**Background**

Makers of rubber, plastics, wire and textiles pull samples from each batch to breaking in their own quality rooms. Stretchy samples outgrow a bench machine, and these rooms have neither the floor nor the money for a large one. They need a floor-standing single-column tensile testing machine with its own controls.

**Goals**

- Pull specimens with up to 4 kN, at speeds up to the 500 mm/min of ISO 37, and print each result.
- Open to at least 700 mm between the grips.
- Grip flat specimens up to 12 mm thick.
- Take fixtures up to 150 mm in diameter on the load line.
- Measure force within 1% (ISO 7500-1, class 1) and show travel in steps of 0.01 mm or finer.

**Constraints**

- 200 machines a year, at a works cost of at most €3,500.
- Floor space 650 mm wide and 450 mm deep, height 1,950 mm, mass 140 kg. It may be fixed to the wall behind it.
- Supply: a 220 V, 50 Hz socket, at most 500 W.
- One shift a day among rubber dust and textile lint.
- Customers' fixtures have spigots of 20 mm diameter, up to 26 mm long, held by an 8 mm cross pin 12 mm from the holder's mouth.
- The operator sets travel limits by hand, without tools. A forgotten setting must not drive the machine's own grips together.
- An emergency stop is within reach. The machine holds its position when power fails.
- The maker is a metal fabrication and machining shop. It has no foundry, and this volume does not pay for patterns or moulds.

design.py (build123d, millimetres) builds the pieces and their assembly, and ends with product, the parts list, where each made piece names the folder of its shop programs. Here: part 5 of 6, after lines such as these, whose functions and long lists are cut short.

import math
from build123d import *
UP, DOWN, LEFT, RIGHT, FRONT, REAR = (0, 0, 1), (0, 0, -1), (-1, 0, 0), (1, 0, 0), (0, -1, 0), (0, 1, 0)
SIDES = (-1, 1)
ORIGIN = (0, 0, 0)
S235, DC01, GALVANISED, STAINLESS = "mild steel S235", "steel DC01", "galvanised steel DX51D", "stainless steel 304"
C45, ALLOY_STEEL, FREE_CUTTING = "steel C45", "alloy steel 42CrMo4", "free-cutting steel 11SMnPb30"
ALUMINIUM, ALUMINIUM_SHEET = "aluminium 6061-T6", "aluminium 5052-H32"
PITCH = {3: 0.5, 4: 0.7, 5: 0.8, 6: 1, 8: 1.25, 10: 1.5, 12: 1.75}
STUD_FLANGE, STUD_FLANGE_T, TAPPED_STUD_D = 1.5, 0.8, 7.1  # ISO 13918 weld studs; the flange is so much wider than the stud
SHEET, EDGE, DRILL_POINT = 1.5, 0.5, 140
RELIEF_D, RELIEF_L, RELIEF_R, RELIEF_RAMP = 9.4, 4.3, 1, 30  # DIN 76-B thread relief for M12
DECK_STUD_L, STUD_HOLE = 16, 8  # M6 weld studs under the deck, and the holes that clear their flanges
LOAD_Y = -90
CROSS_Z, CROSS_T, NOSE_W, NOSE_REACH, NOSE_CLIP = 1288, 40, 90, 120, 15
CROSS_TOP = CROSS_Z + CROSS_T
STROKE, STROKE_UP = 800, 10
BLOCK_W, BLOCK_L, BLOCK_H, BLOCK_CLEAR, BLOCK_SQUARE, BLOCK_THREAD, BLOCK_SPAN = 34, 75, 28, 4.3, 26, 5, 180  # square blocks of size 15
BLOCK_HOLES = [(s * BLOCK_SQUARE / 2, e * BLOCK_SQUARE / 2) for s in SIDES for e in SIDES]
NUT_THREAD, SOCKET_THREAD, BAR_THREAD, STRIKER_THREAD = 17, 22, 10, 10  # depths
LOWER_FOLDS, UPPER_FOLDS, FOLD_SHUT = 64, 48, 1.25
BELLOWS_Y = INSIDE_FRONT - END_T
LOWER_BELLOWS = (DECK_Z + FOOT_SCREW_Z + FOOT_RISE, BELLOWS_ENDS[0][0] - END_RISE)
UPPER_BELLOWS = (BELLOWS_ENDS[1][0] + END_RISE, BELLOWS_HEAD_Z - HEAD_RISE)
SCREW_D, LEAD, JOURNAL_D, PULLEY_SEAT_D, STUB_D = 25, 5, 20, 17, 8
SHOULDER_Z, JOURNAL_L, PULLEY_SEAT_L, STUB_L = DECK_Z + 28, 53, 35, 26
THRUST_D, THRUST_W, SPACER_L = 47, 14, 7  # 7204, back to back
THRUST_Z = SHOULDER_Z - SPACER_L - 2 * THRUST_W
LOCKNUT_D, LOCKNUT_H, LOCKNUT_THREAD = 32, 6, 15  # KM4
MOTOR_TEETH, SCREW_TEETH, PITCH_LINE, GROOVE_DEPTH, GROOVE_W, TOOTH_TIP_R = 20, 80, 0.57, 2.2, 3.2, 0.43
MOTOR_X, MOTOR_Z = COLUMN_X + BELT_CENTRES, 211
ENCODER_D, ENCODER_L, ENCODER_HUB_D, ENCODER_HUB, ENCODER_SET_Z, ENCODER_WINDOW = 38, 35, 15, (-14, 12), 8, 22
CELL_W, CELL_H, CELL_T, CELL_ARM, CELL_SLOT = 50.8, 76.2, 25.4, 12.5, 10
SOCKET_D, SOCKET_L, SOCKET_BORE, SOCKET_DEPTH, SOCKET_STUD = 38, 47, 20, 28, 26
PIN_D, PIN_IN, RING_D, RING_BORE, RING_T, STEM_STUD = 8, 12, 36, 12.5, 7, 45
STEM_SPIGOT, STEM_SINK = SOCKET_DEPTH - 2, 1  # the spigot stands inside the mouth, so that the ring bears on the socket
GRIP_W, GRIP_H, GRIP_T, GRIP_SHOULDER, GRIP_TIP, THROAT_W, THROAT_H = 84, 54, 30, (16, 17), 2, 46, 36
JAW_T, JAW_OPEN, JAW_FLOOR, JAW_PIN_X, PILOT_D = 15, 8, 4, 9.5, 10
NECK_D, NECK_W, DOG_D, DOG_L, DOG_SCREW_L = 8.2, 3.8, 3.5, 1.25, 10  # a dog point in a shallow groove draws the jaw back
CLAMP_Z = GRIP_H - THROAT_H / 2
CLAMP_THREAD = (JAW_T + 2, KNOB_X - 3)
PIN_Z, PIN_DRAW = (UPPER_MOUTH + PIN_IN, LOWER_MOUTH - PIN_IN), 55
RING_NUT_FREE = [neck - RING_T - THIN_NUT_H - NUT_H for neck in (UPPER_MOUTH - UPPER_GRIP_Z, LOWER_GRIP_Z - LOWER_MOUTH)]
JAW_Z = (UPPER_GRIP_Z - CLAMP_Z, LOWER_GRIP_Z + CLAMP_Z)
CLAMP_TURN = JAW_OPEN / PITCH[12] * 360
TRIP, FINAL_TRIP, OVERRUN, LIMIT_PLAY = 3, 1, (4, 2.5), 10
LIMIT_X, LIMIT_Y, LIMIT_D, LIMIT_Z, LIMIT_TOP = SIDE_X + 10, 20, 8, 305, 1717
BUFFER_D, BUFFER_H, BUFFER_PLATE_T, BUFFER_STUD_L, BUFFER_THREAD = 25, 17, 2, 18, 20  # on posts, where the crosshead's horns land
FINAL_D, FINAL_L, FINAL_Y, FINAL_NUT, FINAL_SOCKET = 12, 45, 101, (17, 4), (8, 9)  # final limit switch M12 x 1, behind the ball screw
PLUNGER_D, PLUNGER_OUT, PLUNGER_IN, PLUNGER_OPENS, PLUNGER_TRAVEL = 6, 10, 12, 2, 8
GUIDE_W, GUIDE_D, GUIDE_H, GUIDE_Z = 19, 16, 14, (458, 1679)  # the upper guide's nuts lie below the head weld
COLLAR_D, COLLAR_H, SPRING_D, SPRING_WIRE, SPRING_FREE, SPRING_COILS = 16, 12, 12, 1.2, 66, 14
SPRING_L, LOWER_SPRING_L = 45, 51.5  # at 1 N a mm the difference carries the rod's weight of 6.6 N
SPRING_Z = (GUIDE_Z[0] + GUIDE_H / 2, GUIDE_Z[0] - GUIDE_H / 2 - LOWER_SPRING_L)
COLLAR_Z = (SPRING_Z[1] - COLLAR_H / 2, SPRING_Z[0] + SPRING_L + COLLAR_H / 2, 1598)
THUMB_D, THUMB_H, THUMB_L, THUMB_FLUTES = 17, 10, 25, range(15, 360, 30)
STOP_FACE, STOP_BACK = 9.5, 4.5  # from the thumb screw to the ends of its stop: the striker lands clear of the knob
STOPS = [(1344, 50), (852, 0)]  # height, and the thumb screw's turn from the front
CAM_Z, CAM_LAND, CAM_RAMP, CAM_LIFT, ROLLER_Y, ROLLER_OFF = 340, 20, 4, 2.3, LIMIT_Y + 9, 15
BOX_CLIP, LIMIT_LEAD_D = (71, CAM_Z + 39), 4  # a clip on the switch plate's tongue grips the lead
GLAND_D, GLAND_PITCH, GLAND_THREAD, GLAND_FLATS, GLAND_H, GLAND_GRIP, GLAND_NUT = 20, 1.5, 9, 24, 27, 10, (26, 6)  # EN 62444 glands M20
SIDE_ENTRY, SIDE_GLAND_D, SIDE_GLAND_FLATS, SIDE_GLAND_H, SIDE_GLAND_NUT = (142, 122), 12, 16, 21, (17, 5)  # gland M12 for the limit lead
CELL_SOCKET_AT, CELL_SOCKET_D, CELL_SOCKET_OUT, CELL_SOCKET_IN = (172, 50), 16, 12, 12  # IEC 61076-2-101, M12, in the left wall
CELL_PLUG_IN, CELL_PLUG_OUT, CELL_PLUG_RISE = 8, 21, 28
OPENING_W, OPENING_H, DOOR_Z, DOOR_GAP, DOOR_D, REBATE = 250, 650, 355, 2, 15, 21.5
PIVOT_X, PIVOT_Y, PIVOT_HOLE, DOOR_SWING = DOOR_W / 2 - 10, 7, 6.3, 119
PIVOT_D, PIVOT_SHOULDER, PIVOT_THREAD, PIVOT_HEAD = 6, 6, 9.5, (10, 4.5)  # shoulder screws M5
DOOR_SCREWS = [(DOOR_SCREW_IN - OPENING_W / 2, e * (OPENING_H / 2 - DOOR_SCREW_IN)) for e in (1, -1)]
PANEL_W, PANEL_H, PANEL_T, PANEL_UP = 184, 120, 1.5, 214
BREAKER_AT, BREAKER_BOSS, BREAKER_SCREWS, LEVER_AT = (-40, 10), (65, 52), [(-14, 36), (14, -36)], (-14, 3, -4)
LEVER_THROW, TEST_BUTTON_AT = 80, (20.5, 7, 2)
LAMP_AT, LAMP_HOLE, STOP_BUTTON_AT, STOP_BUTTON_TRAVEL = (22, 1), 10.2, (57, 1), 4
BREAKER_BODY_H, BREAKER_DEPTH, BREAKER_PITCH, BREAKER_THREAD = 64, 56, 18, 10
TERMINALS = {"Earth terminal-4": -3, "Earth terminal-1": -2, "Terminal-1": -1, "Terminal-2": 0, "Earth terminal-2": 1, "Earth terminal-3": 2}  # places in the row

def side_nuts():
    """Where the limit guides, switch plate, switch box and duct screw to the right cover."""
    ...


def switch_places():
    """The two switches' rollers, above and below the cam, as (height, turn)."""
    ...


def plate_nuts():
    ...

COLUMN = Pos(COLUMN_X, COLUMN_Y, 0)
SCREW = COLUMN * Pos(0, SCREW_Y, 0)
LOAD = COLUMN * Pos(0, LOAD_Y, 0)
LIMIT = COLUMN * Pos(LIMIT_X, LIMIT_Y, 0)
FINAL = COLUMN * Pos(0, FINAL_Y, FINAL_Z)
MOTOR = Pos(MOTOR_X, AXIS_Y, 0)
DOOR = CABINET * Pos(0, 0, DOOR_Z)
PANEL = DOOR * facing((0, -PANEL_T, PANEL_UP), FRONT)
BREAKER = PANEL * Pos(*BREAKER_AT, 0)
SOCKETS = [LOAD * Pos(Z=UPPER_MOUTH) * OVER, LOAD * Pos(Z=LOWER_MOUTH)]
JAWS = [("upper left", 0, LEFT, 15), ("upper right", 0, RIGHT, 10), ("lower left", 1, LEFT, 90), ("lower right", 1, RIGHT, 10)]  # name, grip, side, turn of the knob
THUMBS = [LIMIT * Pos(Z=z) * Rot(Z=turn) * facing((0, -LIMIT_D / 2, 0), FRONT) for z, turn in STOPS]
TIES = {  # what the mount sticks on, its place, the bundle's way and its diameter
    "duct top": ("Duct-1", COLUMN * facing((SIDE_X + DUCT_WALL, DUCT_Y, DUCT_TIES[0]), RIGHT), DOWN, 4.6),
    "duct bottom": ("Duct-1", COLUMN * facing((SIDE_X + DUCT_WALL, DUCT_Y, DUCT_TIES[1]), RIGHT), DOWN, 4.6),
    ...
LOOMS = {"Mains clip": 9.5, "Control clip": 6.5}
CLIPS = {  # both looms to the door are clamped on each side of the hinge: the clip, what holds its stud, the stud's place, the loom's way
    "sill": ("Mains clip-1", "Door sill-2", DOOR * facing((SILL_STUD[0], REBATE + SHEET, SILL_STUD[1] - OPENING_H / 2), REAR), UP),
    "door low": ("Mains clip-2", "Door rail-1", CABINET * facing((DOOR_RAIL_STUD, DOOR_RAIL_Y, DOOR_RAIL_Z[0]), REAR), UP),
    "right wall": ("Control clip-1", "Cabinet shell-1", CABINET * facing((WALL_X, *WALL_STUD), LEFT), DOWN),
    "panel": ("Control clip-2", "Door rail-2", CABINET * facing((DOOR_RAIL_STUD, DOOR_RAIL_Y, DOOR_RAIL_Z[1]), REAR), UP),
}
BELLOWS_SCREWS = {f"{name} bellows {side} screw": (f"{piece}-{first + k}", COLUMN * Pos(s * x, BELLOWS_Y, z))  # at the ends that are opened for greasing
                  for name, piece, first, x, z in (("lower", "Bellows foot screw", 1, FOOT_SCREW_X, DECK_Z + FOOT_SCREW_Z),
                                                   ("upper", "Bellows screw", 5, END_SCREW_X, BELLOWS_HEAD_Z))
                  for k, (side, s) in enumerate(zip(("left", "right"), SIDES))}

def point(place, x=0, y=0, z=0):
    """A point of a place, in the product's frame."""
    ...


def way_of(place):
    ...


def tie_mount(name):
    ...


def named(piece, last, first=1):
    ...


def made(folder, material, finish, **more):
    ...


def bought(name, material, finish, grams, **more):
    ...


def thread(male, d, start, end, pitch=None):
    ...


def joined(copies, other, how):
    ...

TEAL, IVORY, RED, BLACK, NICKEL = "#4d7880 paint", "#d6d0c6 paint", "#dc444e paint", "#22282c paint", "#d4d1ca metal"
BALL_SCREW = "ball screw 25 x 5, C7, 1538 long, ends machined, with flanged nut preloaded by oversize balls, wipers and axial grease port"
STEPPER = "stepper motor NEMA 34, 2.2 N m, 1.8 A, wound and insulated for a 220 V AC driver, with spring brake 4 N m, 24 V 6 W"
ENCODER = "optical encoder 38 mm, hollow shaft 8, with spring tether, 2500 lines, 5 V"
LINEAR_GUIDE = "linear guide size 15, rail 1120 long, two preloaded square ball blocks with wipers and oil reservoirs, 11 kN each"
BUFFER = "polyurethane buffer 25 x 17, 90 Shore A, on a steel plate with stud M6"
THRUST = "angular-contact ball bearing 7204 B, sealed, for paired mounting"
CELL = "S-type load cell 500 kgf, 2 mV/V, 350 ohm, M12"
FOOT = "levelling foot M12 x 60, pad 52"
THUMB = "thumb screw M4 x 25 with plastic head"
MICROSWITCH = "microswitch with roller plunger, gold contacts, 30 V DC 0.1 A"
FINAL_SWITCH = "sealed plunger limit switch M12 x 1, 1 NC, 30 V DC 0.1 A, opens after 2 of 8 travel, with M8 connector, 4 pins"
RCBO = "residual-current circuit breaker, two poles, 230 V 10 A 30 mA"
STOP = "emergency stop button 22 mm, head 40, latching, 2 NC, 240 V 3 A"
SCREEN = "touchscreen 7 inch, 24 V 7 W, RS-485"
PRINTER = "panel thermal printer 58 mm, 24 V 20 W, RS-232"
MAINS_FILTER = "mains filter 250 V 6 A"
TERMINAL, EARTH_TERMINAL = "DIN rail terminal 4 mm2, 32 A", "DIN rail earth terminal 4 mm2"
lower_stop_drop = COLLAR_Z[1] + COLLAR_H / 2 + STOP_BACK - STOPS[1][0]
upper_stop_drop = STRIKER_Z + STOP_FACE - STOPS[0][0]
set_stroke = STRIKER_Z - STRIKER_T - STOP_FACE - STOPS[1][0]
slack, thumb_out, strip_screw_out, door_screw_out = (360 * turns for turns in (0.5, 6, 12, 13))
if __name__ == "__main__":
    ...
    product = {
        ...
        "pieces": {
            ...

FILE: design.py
            "Upper stop post": made("upper_stop_post", ALUMINIUM, "aluminium"),
            "Top plate": made("top_plate", S235, RED),
            "Wall bracket": made("wall_bracket", S235, "zinc steel"),
            "Left cover": made("left_cover", ALUMINIUM_SHEET, IVORY),
            "Right cover": made("right_cover", DC01, IVORY),
            "Column back": made("column_back", ALUMINIUM_SHEET, IVORY),
            "Bellows foot": made("bellows_foot", DC01, BLACK),
            "Bellows end": made("bellows_end", DC01, BLACK),
            "Bellows head": made("bellows_head", DC01, BLACK),
            "Bellows bar": made("bellows_bar", ALUMINIUM, "aluminium"),
            "Crosshead": made("crosshead", S235, RED, threads=[thread(False, 12, (0, LOAD_Y, CROSS_T), (0, LOAD_Y, CROSS_T - SOCKET_THREAD))]),
            "Crosshead horn": made("crosshead_horn", S235, RED),
            "Striker": made("striker", STAINLESS, "stainless steel"),
            "Bearing housing": made("bearing_housing", C45, "blackened steel"),
            "Bearing cap": made("bearing_cap", C45, "blackened steel"),
            "Bearing spacer": made("bearing_spacer", C45, "blackened steel"),
            "Screw pulley": made("screw_pulley", ALUMINIUM, "aluminium"),
            "Belt ring": made("belt_ring", DC01, "zinc steel"),
            "Motor pulley": made("motor_pulley", ALUMINIUM, "aluminium"),
            "Pulley flange": made("pulley_flange", ALUMINIUM, "aluminium"),
            "Motor bracket": made("motor_bracket", S235, "zinc steel"),
            "Encoder bracket": made("encoder_bracket", S235, "zinc steel"),
            "Socket": made("socket", C45, "chrome", threads=[thread(True, 12, (0, 0, -SOCKET_L - RELIEF_L), (0, 0, -SOCKET_L - SOCKET_STUD))]),
            "Grip stem": made("grip_stem", C45, "chrome", threads=[thread(True, 12, (0, 0, RELIEF_L - STEM_SINK), (0, 0, STEM_STUD))]),
            "Lock ring": made("lock_ring", C45, "chrome"),
            "Cross pin": made("cross_pin", ALLOY_STEEL, "chrome"),
            "Grip body": made("grip_body", ALLOY_STEEL, NICKEL, threads=[
                thread(False, 12, ORIGIN, (0, 0, GRIP_H - THROAT_H)),
                *[thread(False, 12, (s * GRIP_W / 2, 0, CLAMP_Z), (s * THROAT_W / 2, 0, CLAMP_Z)) for s in SIDES]]),
            "Jaw": made("jaw", C45, NICKEL),
            "Clamp screw": made("clamp_screw", ALLOY_STEEL, "nickel", threads=[thread(True, 12, *[(0, 0, z) for z in CLAMP_THREAD])]),
            "Limit rod": made("limit_rod", STAINLESS, "stainless steel"),
            "Limit guide": made("limit_guide", ALUMINIUM, "aluminium"),
            "Limit spring": made("limit_spring", STAINLESS, "stainless steel"),
            "Lower limit spring": made("lower_limit_spring", STAINLESS, "stainless steel"),
            "Collar": made("collar", FREE_CUTTING, "nickel"),
            "Travel stop": made("travel_stop", FREE_CUTTING, "nickel"),
            "Limit cam": made("limit_cam", FREE_CUTTING, "nickel"),
            "Switch plate": made("switch_plate", S235, "zinc steel"),
            "Final bracket": made("final_bracket", S235, "zinc steel"),
            "Switch box": made("switch_box", DC01, IVORY),
            "Switch box top": made("switch_box_top", DC01, IVORY),
            "Cable stay": made("cable_stay", S235, "zinc steel"),
            "Cabinet shell": made("cabinet_shell", DC01, IVORY),
            "Cabinet front": made("cabinet_front", DC01, IVORY),
            "Cabinet floor": made("cabinet_floor", S235, IVORY),
            "Door sill": made("door_sill", DC01, IVORY),
            "Pivot block": made("pivot_block", S235, IVORY),
            "Door jamb": made("door_jamb", DC01, IVORY),
            "Door": made("door", DC01, IVORY),
            "Door rail": made("door_rail", DC01, IVORY),
            "Switch panel": made("switch_panel", ALUMINIUM_SHEET, "#bdb9b6 paint"),
            "Console plate": made("console_plate", ALUMINIUM_SHEET, "#d2d1cb paint"),
            "Mounting plate": made("mounting_plate", GALVANISED, "zinc steel"),
            "Controller board": made("controller_board", "FR4", "green plastic"),

            "Foot pad": bought(FOOT, "PA6", "black plastic", 35),
            "Foot stud": bought(FOOT, "steel", "zinc steel", 80, threads=[thread(True, 12, (0, 0, 30), (0, 0, 90))]),
            "Deck stud": bought("weld stud ISO 13918 PT, M6 x 16", "mild steel", "steel", 3.3, threads=[thread(True, 6, (0, 0, STUD_FLANGE_T), (0, 0, DECK_STUD_L))]),
            "Door standoff": bought("tapped weld stud ISO 13918 IT, M5 x 20", "mild steel", "steel", 4.6,
                                    threads=[thread(False, 5, (0, 0, REBATE - SHEET), (0, 0, REBATE - SHEET - 10))]),
            "Deck washer": bought("heavy washer DIN 7349, 6.4 x 17 x 3", "steel", "zinc steel", 4.6),
            "Buffer": bought(BUFFER, "rubber PU", "#d9a441 rubber", 9),

            "Buffer plate": bought(BUFFER, "steel", "zinc steel", 11, threads=[thread(True, 6, ORIGIN, (0, 0, -BUFFER_STUD_L))]),
            "Lower bellows": bought("flat pleated bellows 150 wide, 64 folds, 80 to 1500 long", "fabric", "#22282c fabric", 160),
            "Upper bellows": bought("flat pleated bellows 150 wide, 48 folds, 60 to 1150 long", "fabric", "#22282c fabric", 120),
            "Guide rail": bought(LINEAR_GUIDE, "steel", "steel", 1620),
            "Guide block": bought(LINEAR_GUIDE, "steel", "steel", 200, threads=[thread(False, 4, (x, -BLOCK_H, z), (x, BLOCK_THREAD - BLOCK_H, z)) for x, z in BLOCK_HOLES]),
            "Circlip": bought("circlip DIN 471, 20 x 1.2", "spring steel", "blackened steel", 1.3, flexible=True),
            "Ball screw": bought(BALL_SCREW, "steel", "steel", 5200, threads=[thread(True, JOURNAL_D, (0, 0, LOCKNUT_THREAD - JOURNAL_L), (0, 0, -JOURNAL_L), 1)]),
            "Ball nut": bought(BALL_SCREW, "steel", "steel", 380),
            "Lower bearing inner": bought(THRUST, "steel", "steel", 40),
            "Lower bearing outer": bought(THRUST, "steel", "steel", 70),
            "Upper bearing inner": {"bought": "BEARING 6004"},
            "Upper bearing outer": {"bought": "BEARING 6004"},
            "Locknut": bought("self-locking bearing nut KM4, M20 x 1", "steel", "steel", 20, threads=[thread(False, JOURNAL_D, ORIGIN, (0, 0, LOCKNUT_H), 1)]),
            "Key": bought("parallel key DIN 6885 A 5 x 5 x 25", "steel", "steel", 5),
            "Belt": bought("timing belt HTD 700-5M-15", "rubber CR", "black rubber", 40),
            "Motor case": bought(STEPPER, "steel", "black paint", 2500),
            "Motor shaft": bought(STEPPER, "steel", "steel", 78),
            "Encoder case": bought(ENCODER, "aluminium", "dark grey paint", 100),
            "Encoder shaft": bought(ENCODER, "steel", "steel", 25, threads=[thread(False, 4, *[(d / 2, 0, ENCODER_SET_Z) for d in (ENCODER_HUB_D, STUB_D)])]),
            "Encoder tether": bought(ENCODER, "stainless spring steel 301", "stainless steel", 5, flexible=True),
            "Load cell": bought(CELL, "steel", "#cfc9b8 metal", 600, threads=[thread(False, 12, (0, 0, e * CELL_H / 2), (0, 0, e * (CELL_H / 2 - CELL_ARM))) for e in SIDES]),
            "Cell boot": bought(CELL, "PVC", "black rubber", 2),
            "Cell label": bought(CELL, "PET", "#ebe8e2 plastic", 0.5),
            "Cell plug": bought("M12 plug, angled, 5 pins, screened", "PA6", "black plastic", 20, threads=[thread(True, 12, ORIGIN, (0, 0, -CELL_PLUG_IN), 1)]),
            "Cell socket": bought("M12 panel socket, 5 pins, gold contacts, with potted cable", "brass", "nickel", 18, threads=[
                thread(True, CELL_SOCKET_D, ORIGIN, (0, 0, -CELL_SOCKET_IN), GLAND_PITCH), thread(False, 12, (0, 0, CELL_SOCKET_OUT), (0, 0, CELL_SOCKET_OUT - CELL_PLUG_IN - 1), 1)]),
            "Cell socket nut": bought("panel nut M16 x 1.5", "brass", "nickel", 3, threads=[thread(False, CELL_SOCKET_D, ORIGIN, (0, 0, 3), GLAND_PITCH)]),
            "Jaw set screw": bought("set screw with short dog point, M5 x 10", "steel", "blackened steel", 1.1, threads=[thread(True, 5, ORIGIN, (0, 0, DOG_L - DOG_SCREW_L))]),
            "Thumb screw": bought(THUMB, "steel", "zinc steel", 3, threads=[thread(True, 4, (0, 0, THUMB_L), ORIGIN)]),
            "Thumb knob": bought(THUMB, "PA6", "#33353a plastic", 3),
            "Limit switch": bought(MICROSWITCH, "PBT-GF30", "black plastic", 8),
            "Switch roller": bought(MICROSWITCH, "steel", "steel", 1),
            "Final switch": bought(FINAL_SWITCH, "brass", "nickel", 28, threads=[thread(True, FINAL_D, ORIGIN, (0, 0, FINAL_L), 1)]),
            "Final plunger": bought(FINAL_SWITCH, "steel", "steel", 4),
            "Final switch nut": bought("panel nut M12 x 1", "brass", "nickel", 4, threads=[thread(False, FINAL_D, ORIGIN, (0, 0, FINAL_NUT[1]), 1)]),
            "Spine grommet": bought("push-in grommet for a 20 hole in a wall of 6, bore 13", "rubber NBR", "black rubber", 3),
            "Lead clip": bought(f"cable clamp, P-clip {LIMIT_LEAD_D}", "PA6", "black plastic", 0.6),
            "Side gland": bought("cable gland M12 x 1.5, for a cable of 3 to 6.5", "PA6", "black plastic", 3,
                                 threads=[thread(True, SIDE_GLAND_D, ORIGIN, (0, 0, -GLAND_THREAD), GLAND_PITCH)]),
            "Side gland nut": bought("gland locknut M12 x 1.5", "PA6", "black plastic", 1, threads=[thread(False, SIDE_GLAND_D, ORIGIN, (0, 0, SIDE_GLAND_NUT[1]), GLAND_PITCH)]),
            **{piece: bought(*kind, threads=[thread(True, GLAND_D, ORIGIN, (0, 0, -GLAND_THREAD), GLAND_PITCH)]) for piece, kind in {
                "Signal gland": ("cable gland M20 x 1.5, seal for two cables of 5", "PA6", "black plastic", 11),
                "Motor gland": ("EMC cable gland M20 x 1.5 with a contact spring for the screen, for a cable of 6 to 12", "brass", "nickel", 42)}.items()},
            "Gland nut": bought("gland locknut M20 x 1.5, toothed to cut through paint", "brass", "nickel", 10, threads=[thread(False, GLAND_D, ORIGIN, (0, 0, GLAND_NUT[1]), GLAND_PITCH)]),
            **{piece: bought(f"cable clamp, P-clip {d}", "PA6", "white plastic", 1) for piece, d in LOOMS.items()},
            "Duct": bought("slotted wiring duct 20 x 15", "PVC", "#b4b4b0 plastic", 85),
            "Duct lid": bought("lid for wiring duct 20", "PVC", "#b4b4b0 plastic", 45, flexible=True),
            "Tie mount": bought("adhesive cable tie mount 12 x 12", "PA6", "white plastic", 0.3),
            "Trunking": bought("slotted wiring duct 25 x 40", "PVC", "#8d9094 plastic", 39),
            "Trunking lid": bought("lid for wiring duct 25", "PVC", "#8d9094 plastic", 12, flexible=True),
            "Mains inlet": bought("mains inlet IEC 60320 C14 with fuse T 4 A, 250 V", "PA6", "black plastic", 18),
            "Panel earth stud": bought("weld stud ISO 13918 PT, M4 x 8, AlMg3", "aluminium", "aluminium", 0.3, threads=[thread(True, 4, (0, 0, STUD_FLANGE_T), (0, 0, 8))]),
            **{piece: bought("toothed lock washer DIN 6797 A 5.3", "spring steel", "zinc steel", 0.2) for piece in ("Earth washer", "Frame earth washer")},
            "Door earth washer": bought("toothed lock washer DIN 6797 A 4.3", "spring steel", "zinc steel", 0.1),
            "Door pivot": bought("shoulder screw 6 x 6, M5, class 12.9", "steel", "blackened steel", 5, threads=[thread(True, 5, ORIGIN, (0, 0, -PIVOT_THREAD))]),
            "Pivot washer": bought("nylon spacer 6.3 x 10 x 2", "PA6", "white plastic", 0.2),
            "Warning label": bought("self-adhesive warning label 50 x 80", "PVC", "#c5324e plastic", 1),
            "Breaker": bought(RCBO, "PA6", "#bebcb8 plastic", 230, threads=[thread(False, 4, (u, v, -PANEL_T), (u, v, -PANEL_T - BREAKER_THREAD)) for u, v in BREAKER_SCREWS]),
            "Breaker lever": bought(RCBO, "PA6", "#33353a plastic", 3),
            "Test button": bought(RCBO, "PA6", "#e8946f plastic", 1),
            "Lamp": bought("pilot lamp 10 mm, red LED, 24 V 0.4 W, with leads", "PC", "#f0506a plastic", 5, threads=[thread(True, 10, ORIGIN, (0, 0, -12), 0.75)]),
            "Lamp nut": bought("panel nut M10 x 0.75", "brass", "nickel", 2, threads=[thread(False, 10, ORIGIN, (0, 0, 3), 0.75)]),
            "Stop switch": bought(STOP, "PA6", "black plastic", 35, threads=[thread(True, 22, ORIGIN, (0, 0, -20), 1)]),
            "Stop button": bought(STOP, "PA6", "#d9264a plastic", 12),
            "Stop switch ring": bought("panel ring nut M22 x 1", "PA6", "black plastic", 3, threads=[thread(False, 22, ORIGIN, (0, 0, 7), 1)]),
            "Touchscreen": bought(SCREEN, "ABS", "#aaa6b0 plastic", 560),
            "Screen glass": bought(SCREEN, "PET", "#e6f4fb plastic", 40),
            "Printer": bought(PRINTER, "ABS", "#bcb9b4 plastic", 210),
            "Feed button": bought(PRINTER, "PC", "#3c9a48 plastic", 0.2),
            "Paper": bought("thermal paper 57 wide", "card", "#f1e9ea plastic", 0.2, prop=True),
            "Panel clamp": bought("panel mounting clip with screw", "steel", "zinc steel", 6),
            "Mounting rail": bought("DIN rail 35 x 7.5, 180 long", "steel", "zinc steel", 60),
            "Power supply": bought("DIN rail power supply 230 V to 24 V 2.5 A 60 W", "PC", "#3d5f8f plastic", 330),
            "Contactor": bought("DIN rail contactor 230 V 9 A, two poles and a mirror contact, coil 24 V DC 3 W", "PA6", "dark grey plastic", 225),
            "Terminal": bought(TERMINAL, "PA6", "grey plastic", 5),
            "Terminal bar": bought(TERMINAL, "brass", "nickel", 4),
            "Earth terminal": bought(EARTH_TERMINAL, "PA6", "#7fae2e plastic", 6),
            "Earth terminal bar": bought(EARTH_TERMINAL, "brass", "nickel", 13),
            "Motor driver": bought("stepper driver 220 V AC, 4.2 A, 300 W, set to 1.8 A", "aluminium", "black paint", 1200),
            "Mains filter": bought(MAINS_FILTER, "steel", "nickel", 60),
            "Filter core": bought(MAINS_FILTER, "PBT-GF30", "black plastic", 77),
            "Filter line": bought(MAINS_FILTER, "copper", "nickel", 1.6),
            "Rail end stop": bought("DIN rail end stop, snap-on, 6 wide", "PA6", "dark grey plastic", 6),
            **{piece: {"bought": size} for size, pieces in {
                "ISO4762 M12x35": ["Top bolt"],
                "ISO4762 M12x30": ["Cell bolt"],
                "ISO4762 M10x35": ["Column bolt", "Post bolt"],
                "ISO4762 M8x16": ["Bracket bolt", "Wall bracket screw"],
                "ISO4762 M8x12": ["Cabinet bolt"],
                "ISO4762 M6x25": ["Ball nut screw"],
                "ISO4762 M5x16": ["Motor screw", "Housing screw", "Bearing cap screw"],
                "ISO4762 M5x12": ["Frame earth screw"],
                "ISO4762 M5x10": ["Final bracket screw"],
                "ISO4762 M4x35": ["Guide block screw"],
                "ISO4762 M4x20": ["Bar screw"],
                "ISO4762 M4x16": ["Guide rail screw"],
                "ISO4762 M4x10": ["Belt ring screw"],
                "ISO4762 M4x5": ["Top collar screw"],
                "ISO7380 M4x6": ["Service screw", "Back screw", "Encoder screw", "Rail screw", "Trunking screw", "Lead clip screw"],
                "ISO7380 M4x5": ["Box screw", "Duct screw"],
                "ISO7045 M5x10": ["Door screw", "Plate screw"],
                "ISO7045 M4x10": ["Breaker screw"],
                "ISO7045 M4x8": ["Floor screw", "Bellows foot screw", "Panel screw", "Console screw", "Unit screw"],
                "ISO7045 M4x5": ["Rod stop screw"],
                "ISO7045 M3x14": ["Switch screw"],
                "ISO7045 M3x8": ["Inlet screw", "Board screw"],
                "ISO4026 M5x8": ["Screw pulley set screw"],
                "ISO4026 M4x5": ["Motor pulley set screw"],
                "ISO4026 M4x4": ["Collar set screw", "Encoder set screw"],
                "ISO4032 M12": ["Foot nut", "Socket nut", "Grip nut"],
                "ISO4035 M12": ["Ring nut"],
                "ISO4032 M6": ["Deck nut"],
                "ISO4032 M5": ["Earth nut"],
                "ISO4032 M4": ["Door earth nut", "Clip nut"],
                "ISO2338 6x20": ["Column dowel", "Top dowel"],
                "ISO7089 M8": ["Bracket washer"],
                "ISO7089 M5": ["Final bracket washer"],
                "ISO7089 M4": ["Encoder washer"],
                "CLINCH M4": ["Service nut", "Side nut", "Back nut", "Panel nut", "Console nut", "Plate nut"],
                "CLINCH M3": ["Inlet nut"],
                "STANDOFF M5x14": ["Plate standoff"],
                "STANDOFF M3x10": ["Board standoff"],
                "STUD M5x15": ["Earth stud"],
                "STUD M4x12": ["Door earth stud"],
                "STUD M4x10": ["Clip stud"],
            }.items() for piece in pieces},
            "Striker screw": {"bought": "ISO7380 M5x10", "finish": "stainless steel"},
            "Cover screw": {"bought": "ISO7380 M4x10", "finish": "stainless steel"},
            **{piece: {"bought": "ISO7380 M4x8", "finish": "stainless steel"} for piece in ("Guide screw", "Switch plate screw")},
            "Bellows screw": {"bought": "ISO7045 M4x8", "finish": "blackened steel"},
        },
        "bodies": {
            "frame": ["Deck-1"],  # with the feet, which are levelled and locked, and the printer's button and paper door
            "crosshead": ["Crosshead-1", *named("Crosshead horn", 4), *named("Guide block", 4), *named("Guide block screw", 16), "Ball nut-1", *named("Ball nut screw", 6),
                          "Striker-1", *named("Striker screw", 2), *named("Bellows bar", 2), *named("Bar screw", 4), *named("Bellows end", 2),
                          *named("Bellows screw", 4), "Socket nut-2", "Socket-2", "Grip stem-2", "Lock ring-2", "Grip nut-2", "Grip body-2"],
            "ball screw": ["Ball screw-1", *named("Lower bearing inner", 2), "Upper bearing inner-1", "Circlip-1", *named("Bearing spacer", 2), "Locknut-1",
                           "Screw pulley-1", "Key-1", "Screw pulley set screw-1", "Belt ring-1", *named("Belt ring screw", 3),
                           "Encoder shaft-1", "Encoder set screw-1"],
            "rotor": ["Motor shaft-1", "Motor pulley-1", *named("Pulley flange", 2), "Key-2", "Motor pulley set screw-1"],
            **{f"{name} screw": [f"Clamp screw-{k}"] for k, (name, *_) in enumerate(JAWS, 1)},
            **{f"{name} jaw": [f"Jaw-{k}", f"Jaw set screw-{k}"] for k, (name, *_) in enumerate(JAWS, 1)},
            "lower bellows end": ["Bellows foot-1"],
            "upper bellows end": ["Bellows head-1"],
            **{name: [copy] for name, (copy, _) in BELLOWS_SCREWS.items()},
            "upper ring nut": ["Ring nut-1"],
            "lower ring nut": ["Ring nut-2"],
            "upper pin": ["Cross pin-1"],
            "lower pin": ["Cross pin-2"],
            "limit rod": ["Limit rod-1", *named("Collar", 3), "Limit cam-1", *named("Collar set screw", 3), "Top collar screw-1"],
            "upper stop": ["Travel stop-1"],
            "lower stop": ["Travel stop-2"],
            "upper thumb screw": ["Thumb screw-1", "Thumb knob-1"],
            "lower thumb screw": ["Thumb screw-2", "Thumb knob-2"],
            "upper switch": ["Switch roller-1"],
            "lower switch": ["Switch roller-2"],
            "final switch": ["Final plunger-1"],
            "door": ["Door-1", *named("Door rail", 2), "Door earth stud-1", "Panel earth stud-1", *named("Door earth washer", 2), *named("Door earth nut", 2),
                     *named("Warning label", 3), "Switch panel-1", *named("Panel nut", 4), *named("Panel screw", 4),
                     "Breaker-1", "Test button-1", *named("Breaker screw", 2), "Lamp-1", "Lamp nut-1", "Stop switch-1", "Stop switch ring-1",
                     *[copy for k, (clip, on, *_) in enumerate(CLIPS.values(), 1) if on in named("Door rail", 2) for copy in (f"Clip stud-{k}", clip, f"Clip nut-{k}")]],
            "upper door screw": ["Door screw-1"],
            "lower door screw": ["Door screw-2"],
            "breaker lever": ["Breaker lever-1"],
            "stop button": ["Stop button-1"],
        },
        "joins": [
            *[[rail, side, "weld"] for rail in named("Cross rail", 2) for side in named("Side rail", 2)],  # MAG
            *[[f"Base post-{k}", f"Side rail-{(k + 1) // 2}", "weld"] for k in range(1, 5)],
            *[[f"Foot plate-{k}", f"Base post-{k}", "weld"] for k in range(1, 5)],
            *joined([*named("Side rail", 2), *named("Base post", 4), "Base front-1"], "Base skin-1", "weld"),  # stitched inside; the corners are ground flush
            *joined(named("Deck stud", 12), "Deck-1", "weld"),  # by capacitor discharge, which leaves the top unmarked
            *[[f"{piece}-{k}", f"Door sill-{k}", "weld"] for piece in ("Door standoff", "Pivot block") for k in (1, 2)],
            *joined(["Column foot-1", "Head plate-1"], "Spine-1", "weld"),  # MAG; both weldments are stress-relieved and then machined
            *joined(named("Crosshead horn", 4), "Crosshead-1", "weld"),
            *joined(named("Rail pad", 2), "Spine-1", "weld"),  # plug welds from the rear, and stitches along the inner edge
            ["Panel earth stud-1", "Switch panel-1", "weld"],
            ["Switch box top-1", "Switch box-1", "weld"],  # TIG, ground flush
            *joined(["Cabinet front-1", "Cabinet floor-1"], "Cabinet shell-1", "weld"),
            *joined(named("Door sill", 2) + named("Door jamb", 2) + named("Pivot block", 2), "Cabinet front-1", "weld"),
            *[[sill, jamb, "weld"] for sill in named("Door sill", 2) for jamb in named("Door jamb", 2)],
            *joined(named("Pivot block", 2), "Door jamb-2", "weld"),
            *joined(named("Door rail", 2), "Door-1", "weld"),
            # Clinch nuts, studs and standoffs hold by the sheet that flows into their groove, not by interference
            *joined(named("Service nut", 6), "Base skin-1", "press"),
            *joined(named("Back nut", 5), "Left cover-1", "press"),
            *joined(named("Back nut", 10, 6) + named("Side nut", len(side_nuts())), "Right cover-1", "press"),
            *joined(named("Top dowel", 2), "Head plate-1", "press"),
            *joined(named("Column dowel", 2), "Deck-1", "press"),
            ["Circlip-1", "Ball screw-1", "snap"],
            ["Upper bearing inner-1", "Ball screw-1", "press"],  # the journal is k5, and is drawn at its nominal size
            *joined(named("Pulley flange", 2), "Motor pulley-1", "press"),
            *joined(["Bellows foot-1", "Bellows end-1"], "Lower bellows-1", "glue"),
            *joined(["Bellows end-2", "Bellows head-1"], "Upper bellows-1", "glue"),
            *[[f"Buffer-{k}", f"Buffer plate-{k}", "glue"] for k in range(1, 5)],  # bonded by their maker
            ["Cell label-1", "Load cell-1", "glue"],
            ["Duct lid-1", "Duct-1", "snap"],
            *[[tie_mount(name), on, "glue"] for name, (on, *_) in TIES.items()],
            ["Trunking lid-1", "Trunking-1", "snap"],
            *joined([*named("Inlet nut", 2), "Earth stud-1", *named("Plate standoff", 4)], "Cabinet shell-1", "press"),
            *joined(named("Console nut", 6), "Cabinet front-1", "press"),
            *joined([*named("Panel nut", 4), "Door earth stud-1"], "Door-1", "press"),
            *[[f"Clip stud-{k}", on, "press"] for k, (_, on, *_) in enumerate(CLIPS.values(), 1)],
            *joined(named("Warning label", 3), "Door-1", "glue"),
            *joined(named("Panel clamp", 4), "Touchscreen-1", "clamp"),
            *joined(named("Panel clamp", 6, 5), "Printer-1", "clamp"),
            *joined(named("Board standoff", 6) + named("Plate nut", len(plate_nuts())), "Mounting plate-1", "press"),
            *joined(["Power supply-1", "Contactor-1"], "Mounting rail-1", "snap"),
            *joined([*TERMINALS, *named("Rail end stop", 2)], "Mounting rail-2", "snap"),
        ],
        "joints": [
            {"name": "crosshead", "type": "slide", "on": "frame", "moves": "crosshead", "at": point(SCREW, z=CROSS_TOP), "axis": UP,
             "range": [STROKE_UP - STROKE, STROKE_UP],
             "after": {"lower thumb screw": slack, "lower stop": lower_stop_drop, "upper thumb screw": slack, "upper stop": STROKE_UP + upper_stop_drop}},
            {"name": "ball screw", "type": "hinge", "on": "frame", "moves": "ball screw", "at": point(SCREW, z=THRUST_Z + THRUST_W), "axis": UP},
            {"name": "motor", "type": "hinge", "on": "frame", "moves": "rotor", "at": point(MOTOR, z=MOTOR_Z), "axis": UP},
            *[{"name": f"{name} screw", "type": "screw", "on": ("frame", "crosshead")[grip], "moves": f"{name} screw", "pitch": PITCH[12],
               "at": point(LOAD, side[0] * GRIP_W / 2, 0, JAW_Z[grip]), "axis": side, "range": [0, CLAMP_TURN]} for name, grip, side, _ in JAWS],
            *[{"name": f"{name} jaw", "type": "slide", "on": ("frame", "crosshead")[grip], "moves": f"{name} jaw",
               "at": point(LOAD, side[0] * JAW_T / 2, 0, JAW_Z[grip]), "axis": side, "range": [0, JAW_OPEN]} for name, grip, side, _ in JAWS],
            # To change a grip, its ring nut, which takes up the pin's play, is slackened and the pin is drawn.
            *[{"name": f"{name} ring nut", "type": "screw", "on": body, "moves": f"{name} ring nut", "at": point(place, z=RING_T), "axis": way_of(place), "pitch": PITCH[12],
               "range": [0, free / PITCH[12] * 360]} for name, body, place, free in zip(("upper", "lower"), ("frame", "crosshead"), SOCKETS, RING_NUT_FREE)],
            *[{"name": f"{name} pin", "type": "slide", "on": body, "moves": f"{name} pin", "at": point(LOAD, z=z), "axis": RIGHT, "range": [0, PIN_DRAW], "comes_out": True,
               "after": {f"{name} ring nut": slack}} for name, body, z in zip(("upper", "lower"), ("frame", "crosshead"), PIN_Z)],
            # To grease ball nut and rails, a bellows' outer end is unscrewed and pushed along behind the lips until its pleats are shut.
            *[{"name": name, "type": "screw", "on": "frame", "moves": name, "at": point(place), "axis": FRONT, "pitch": PITCH[4], "range": [0, strip_screw_out], "comes_out": True}
              for name, (_, place) in BELLOWS_SCREWS.items()],
            *[{"name": f"{name} bellows end", "type": "slide", "on": "frame", "moves": f"{name} bellows end", "at": point(COLUMN, 0, BELLOWS_Y, start), "axis": way,
               "range": [0, abs(finish - start) - folds * FOLD_SHUT], "after": {screw: strip_screw_out for screw in BELLOWS_SCREWS if screw.startswith(name)}, "holds_by": "hand"}
              for name, (start, finish), folds, way in (("lower", LOWER_BELLOWS, LOWER_FOLDS, UP), ("upper", UPPER_BELLOWS[::-1], UPPER_FOLDS, DOWN))],
            {"name": "limit rod", "type": "slide", "on": "frame", "moves": "limit rod", "at": point(LIMIT, z=GUIDE_Z[0]), "axis": UP, "range": [-LIMIT_PLAY, LIMIT_PLAY],
             "after": {"crosshead": -LIMIT_PLAY}},
            {"name": "upper stop", "type": "slide", "on": "limit rod", "moves": "upper stop", "at": point(LIMIT, z=STOPS[0][0]), "axis": UP,
             "range": [upper_stop_drop, COLLAR_Z[2] - COLLAR_H / 2 - STOP_BACK - STOPS[0][0]],
             "after": {"upper thumb screw": slack}, "holds_by": ["Thumb screw-1", "Limit rod-1"]},
            {"name": "lower stop", "type": "slide", "on": "limit rod", "moves": "lower stop", "at": point(LIMIT, z=STOPS[1][0]), "axis": UP,
             "range": [lower_stop_drop, set_stroke],
             "after": {"lower thumb screw": slack}, "holds_by": ["Thumb screw-2", "Limit rod-1"]},
            *[{"name": f"{name} thumb screw", "type": "screw", "on": f"{name} stop", "moves": f"{name} thumb screw", "at": point(place), "axis": way_of(place),
               "pitch": PITCH[4], "range": [0, thumb_out], "comes_out": True} for name, place in zip(("upper", "lower"), THUMBS)],
            *[{"name": f"{name} switch", "type": "slide", "on": "frame", "moves": f"{name} switch", "at": point(COLUMN, LIMIT_X, ROLLER_Y, z), "axis": REAR, "range": [0, 2.5]}
              for name, (z, _) in zip(("upper", "lower"), switch_places())],
            {"name": "final switch", "type": "slide", "on": "frame", "moves": "final switch", "at": point(FINAL), "axis": UP, "range": [0, PLUNGER_TRAVEL]},
            *[{"name": f"{name} door screw", "type": "screw", "on": "frame", "moves": f"{name} door screw", "at": point(DOOR, u, 0, v), "axis": FRONT,
               "pitch": PITCH[5], "range": [0, door_screw_out], "comes_out": True} for name, (u, v) in zip(("upper", "lower"), DOOR_SCREWS)],
            {"name": "door", "type": "hinge", "on": "frame", "moves": "door", "at": point(DOOR, PIVOT_X, PIVOT_Y), "axis": UP, "range": [0, DOOR_SWING],
             "after": {"upper door screw": door_screw_out, "lower door screw": door_screw_out}, "holds_by": "hand"},
            {"name": "breaker lever", "type": "hinge", "on": "door", "moves": "breaker lever", "at": point(BREAKER, *LEVER_AT), "axis": RIGHT,
             "range": [0, LEVER_THROW], "holds_by": ["Breaker lever-1", "Breaker-1"]},
            {"name": "stop button", "type": "slide", "on": "door", "moves": "stop button", "at": point(PANEL, *STOP_BUTTON_AT), "axis": REAR,
             "range": [0, STOP_BUTTON_TRAVEL], "holds_by": ["Stop button-1", "Stop switch-1"]},
        ],
        "stops": [
            *[{"joint": "limit rod", "at": e * LIMIT_PLAY, "between": ["Limit rod-1", "Rod stop screw-1"]} for e in SIDES],
            {"joint": "door", "at": DOOR_SWING, "between": ["Door-1", "Cabinet front-1"]},
        ],
        "couples": [  # the motor turns the screw, and the screw moves the crosshead; the ratios are given the other way round
            {"follows": "ball screw", "drive": "crosshead", "ratio": -360 / LEAD, "between": ["Ball screw-1", "Ball nut-1"], "unit": True},
            {"follows": "motor", "drive": "ball screw", "ratio": SCREW_TEETH / MOTOR_TEETH, "between": ["Motor pulley-1", "Screw pulley-1"], "belt": "Belt-1"},
        ],
        "loops": [{"between": [f"{name} jaw", f"{name} screw"], "at": point(LOAD, side[0] * JAW_PIN_X, 0, JAW_Z[grip]), "axis": side} for name, grip, side, _ in JAWS],
        # An open limit switch, or 120% of the cell's rating, bars the step pulses of its own direction in wired logic, whatever the processor does.
        # The final switch lies in series with the rod's upper switch.
        "followers": [*[{"joint": f"{name} switch", "between": [f"Switch roller-{k}", "Limit cam-1"], "toward": -1} for k, name in ((1, "upper"), (2, "lower"))],
                      {"joint": "final switch", "between": ["Final plunger-1", "Crosshead-1"], "toward": -1}],
        "springs": [
            {"copy": "Limit spring-1", "from": ["frame", point(LIMIT, z=SPRING_Z[0])], "to": ["limit rod", point(LIMIT, z=SPRING_Z[0] + SPRING_L)]},
            {"copy": "Lower limit spring-1", "from": ["limit rod", point(LIMIT, z=SPRING_Z[1])], "to": ["frame", point(LIMIT, z=SPRING_Z[1] + LOWER_SPRING_L)]},
        ],
        "slings": [["Lower bellows-1", "lower bellows end", "crosshead"], ["Upper bellows-1", "upper bellows end", "crosshead"]],
        # 4 x 0.97 (belt) x 2 pi x 0.9 / 5 mm = 4.39 kN for each N m: 6.1 kN from the 1.4 N m at top speed, less 0.1 for the rails, and 9.6 kN from the 2.2 N m at a crawl.
        "drives": [{"joint": "crosshead", "by": ["Motor case-1", "Motor shaft-1"], "rated": 6000, "peak": 9600, "speed": 500 / 60, "brake": True}],
        "tools": [{"on": "Grip body-2", "at": point(LOAD, z=JAW_Z[1]), "payload_kg": 500}],
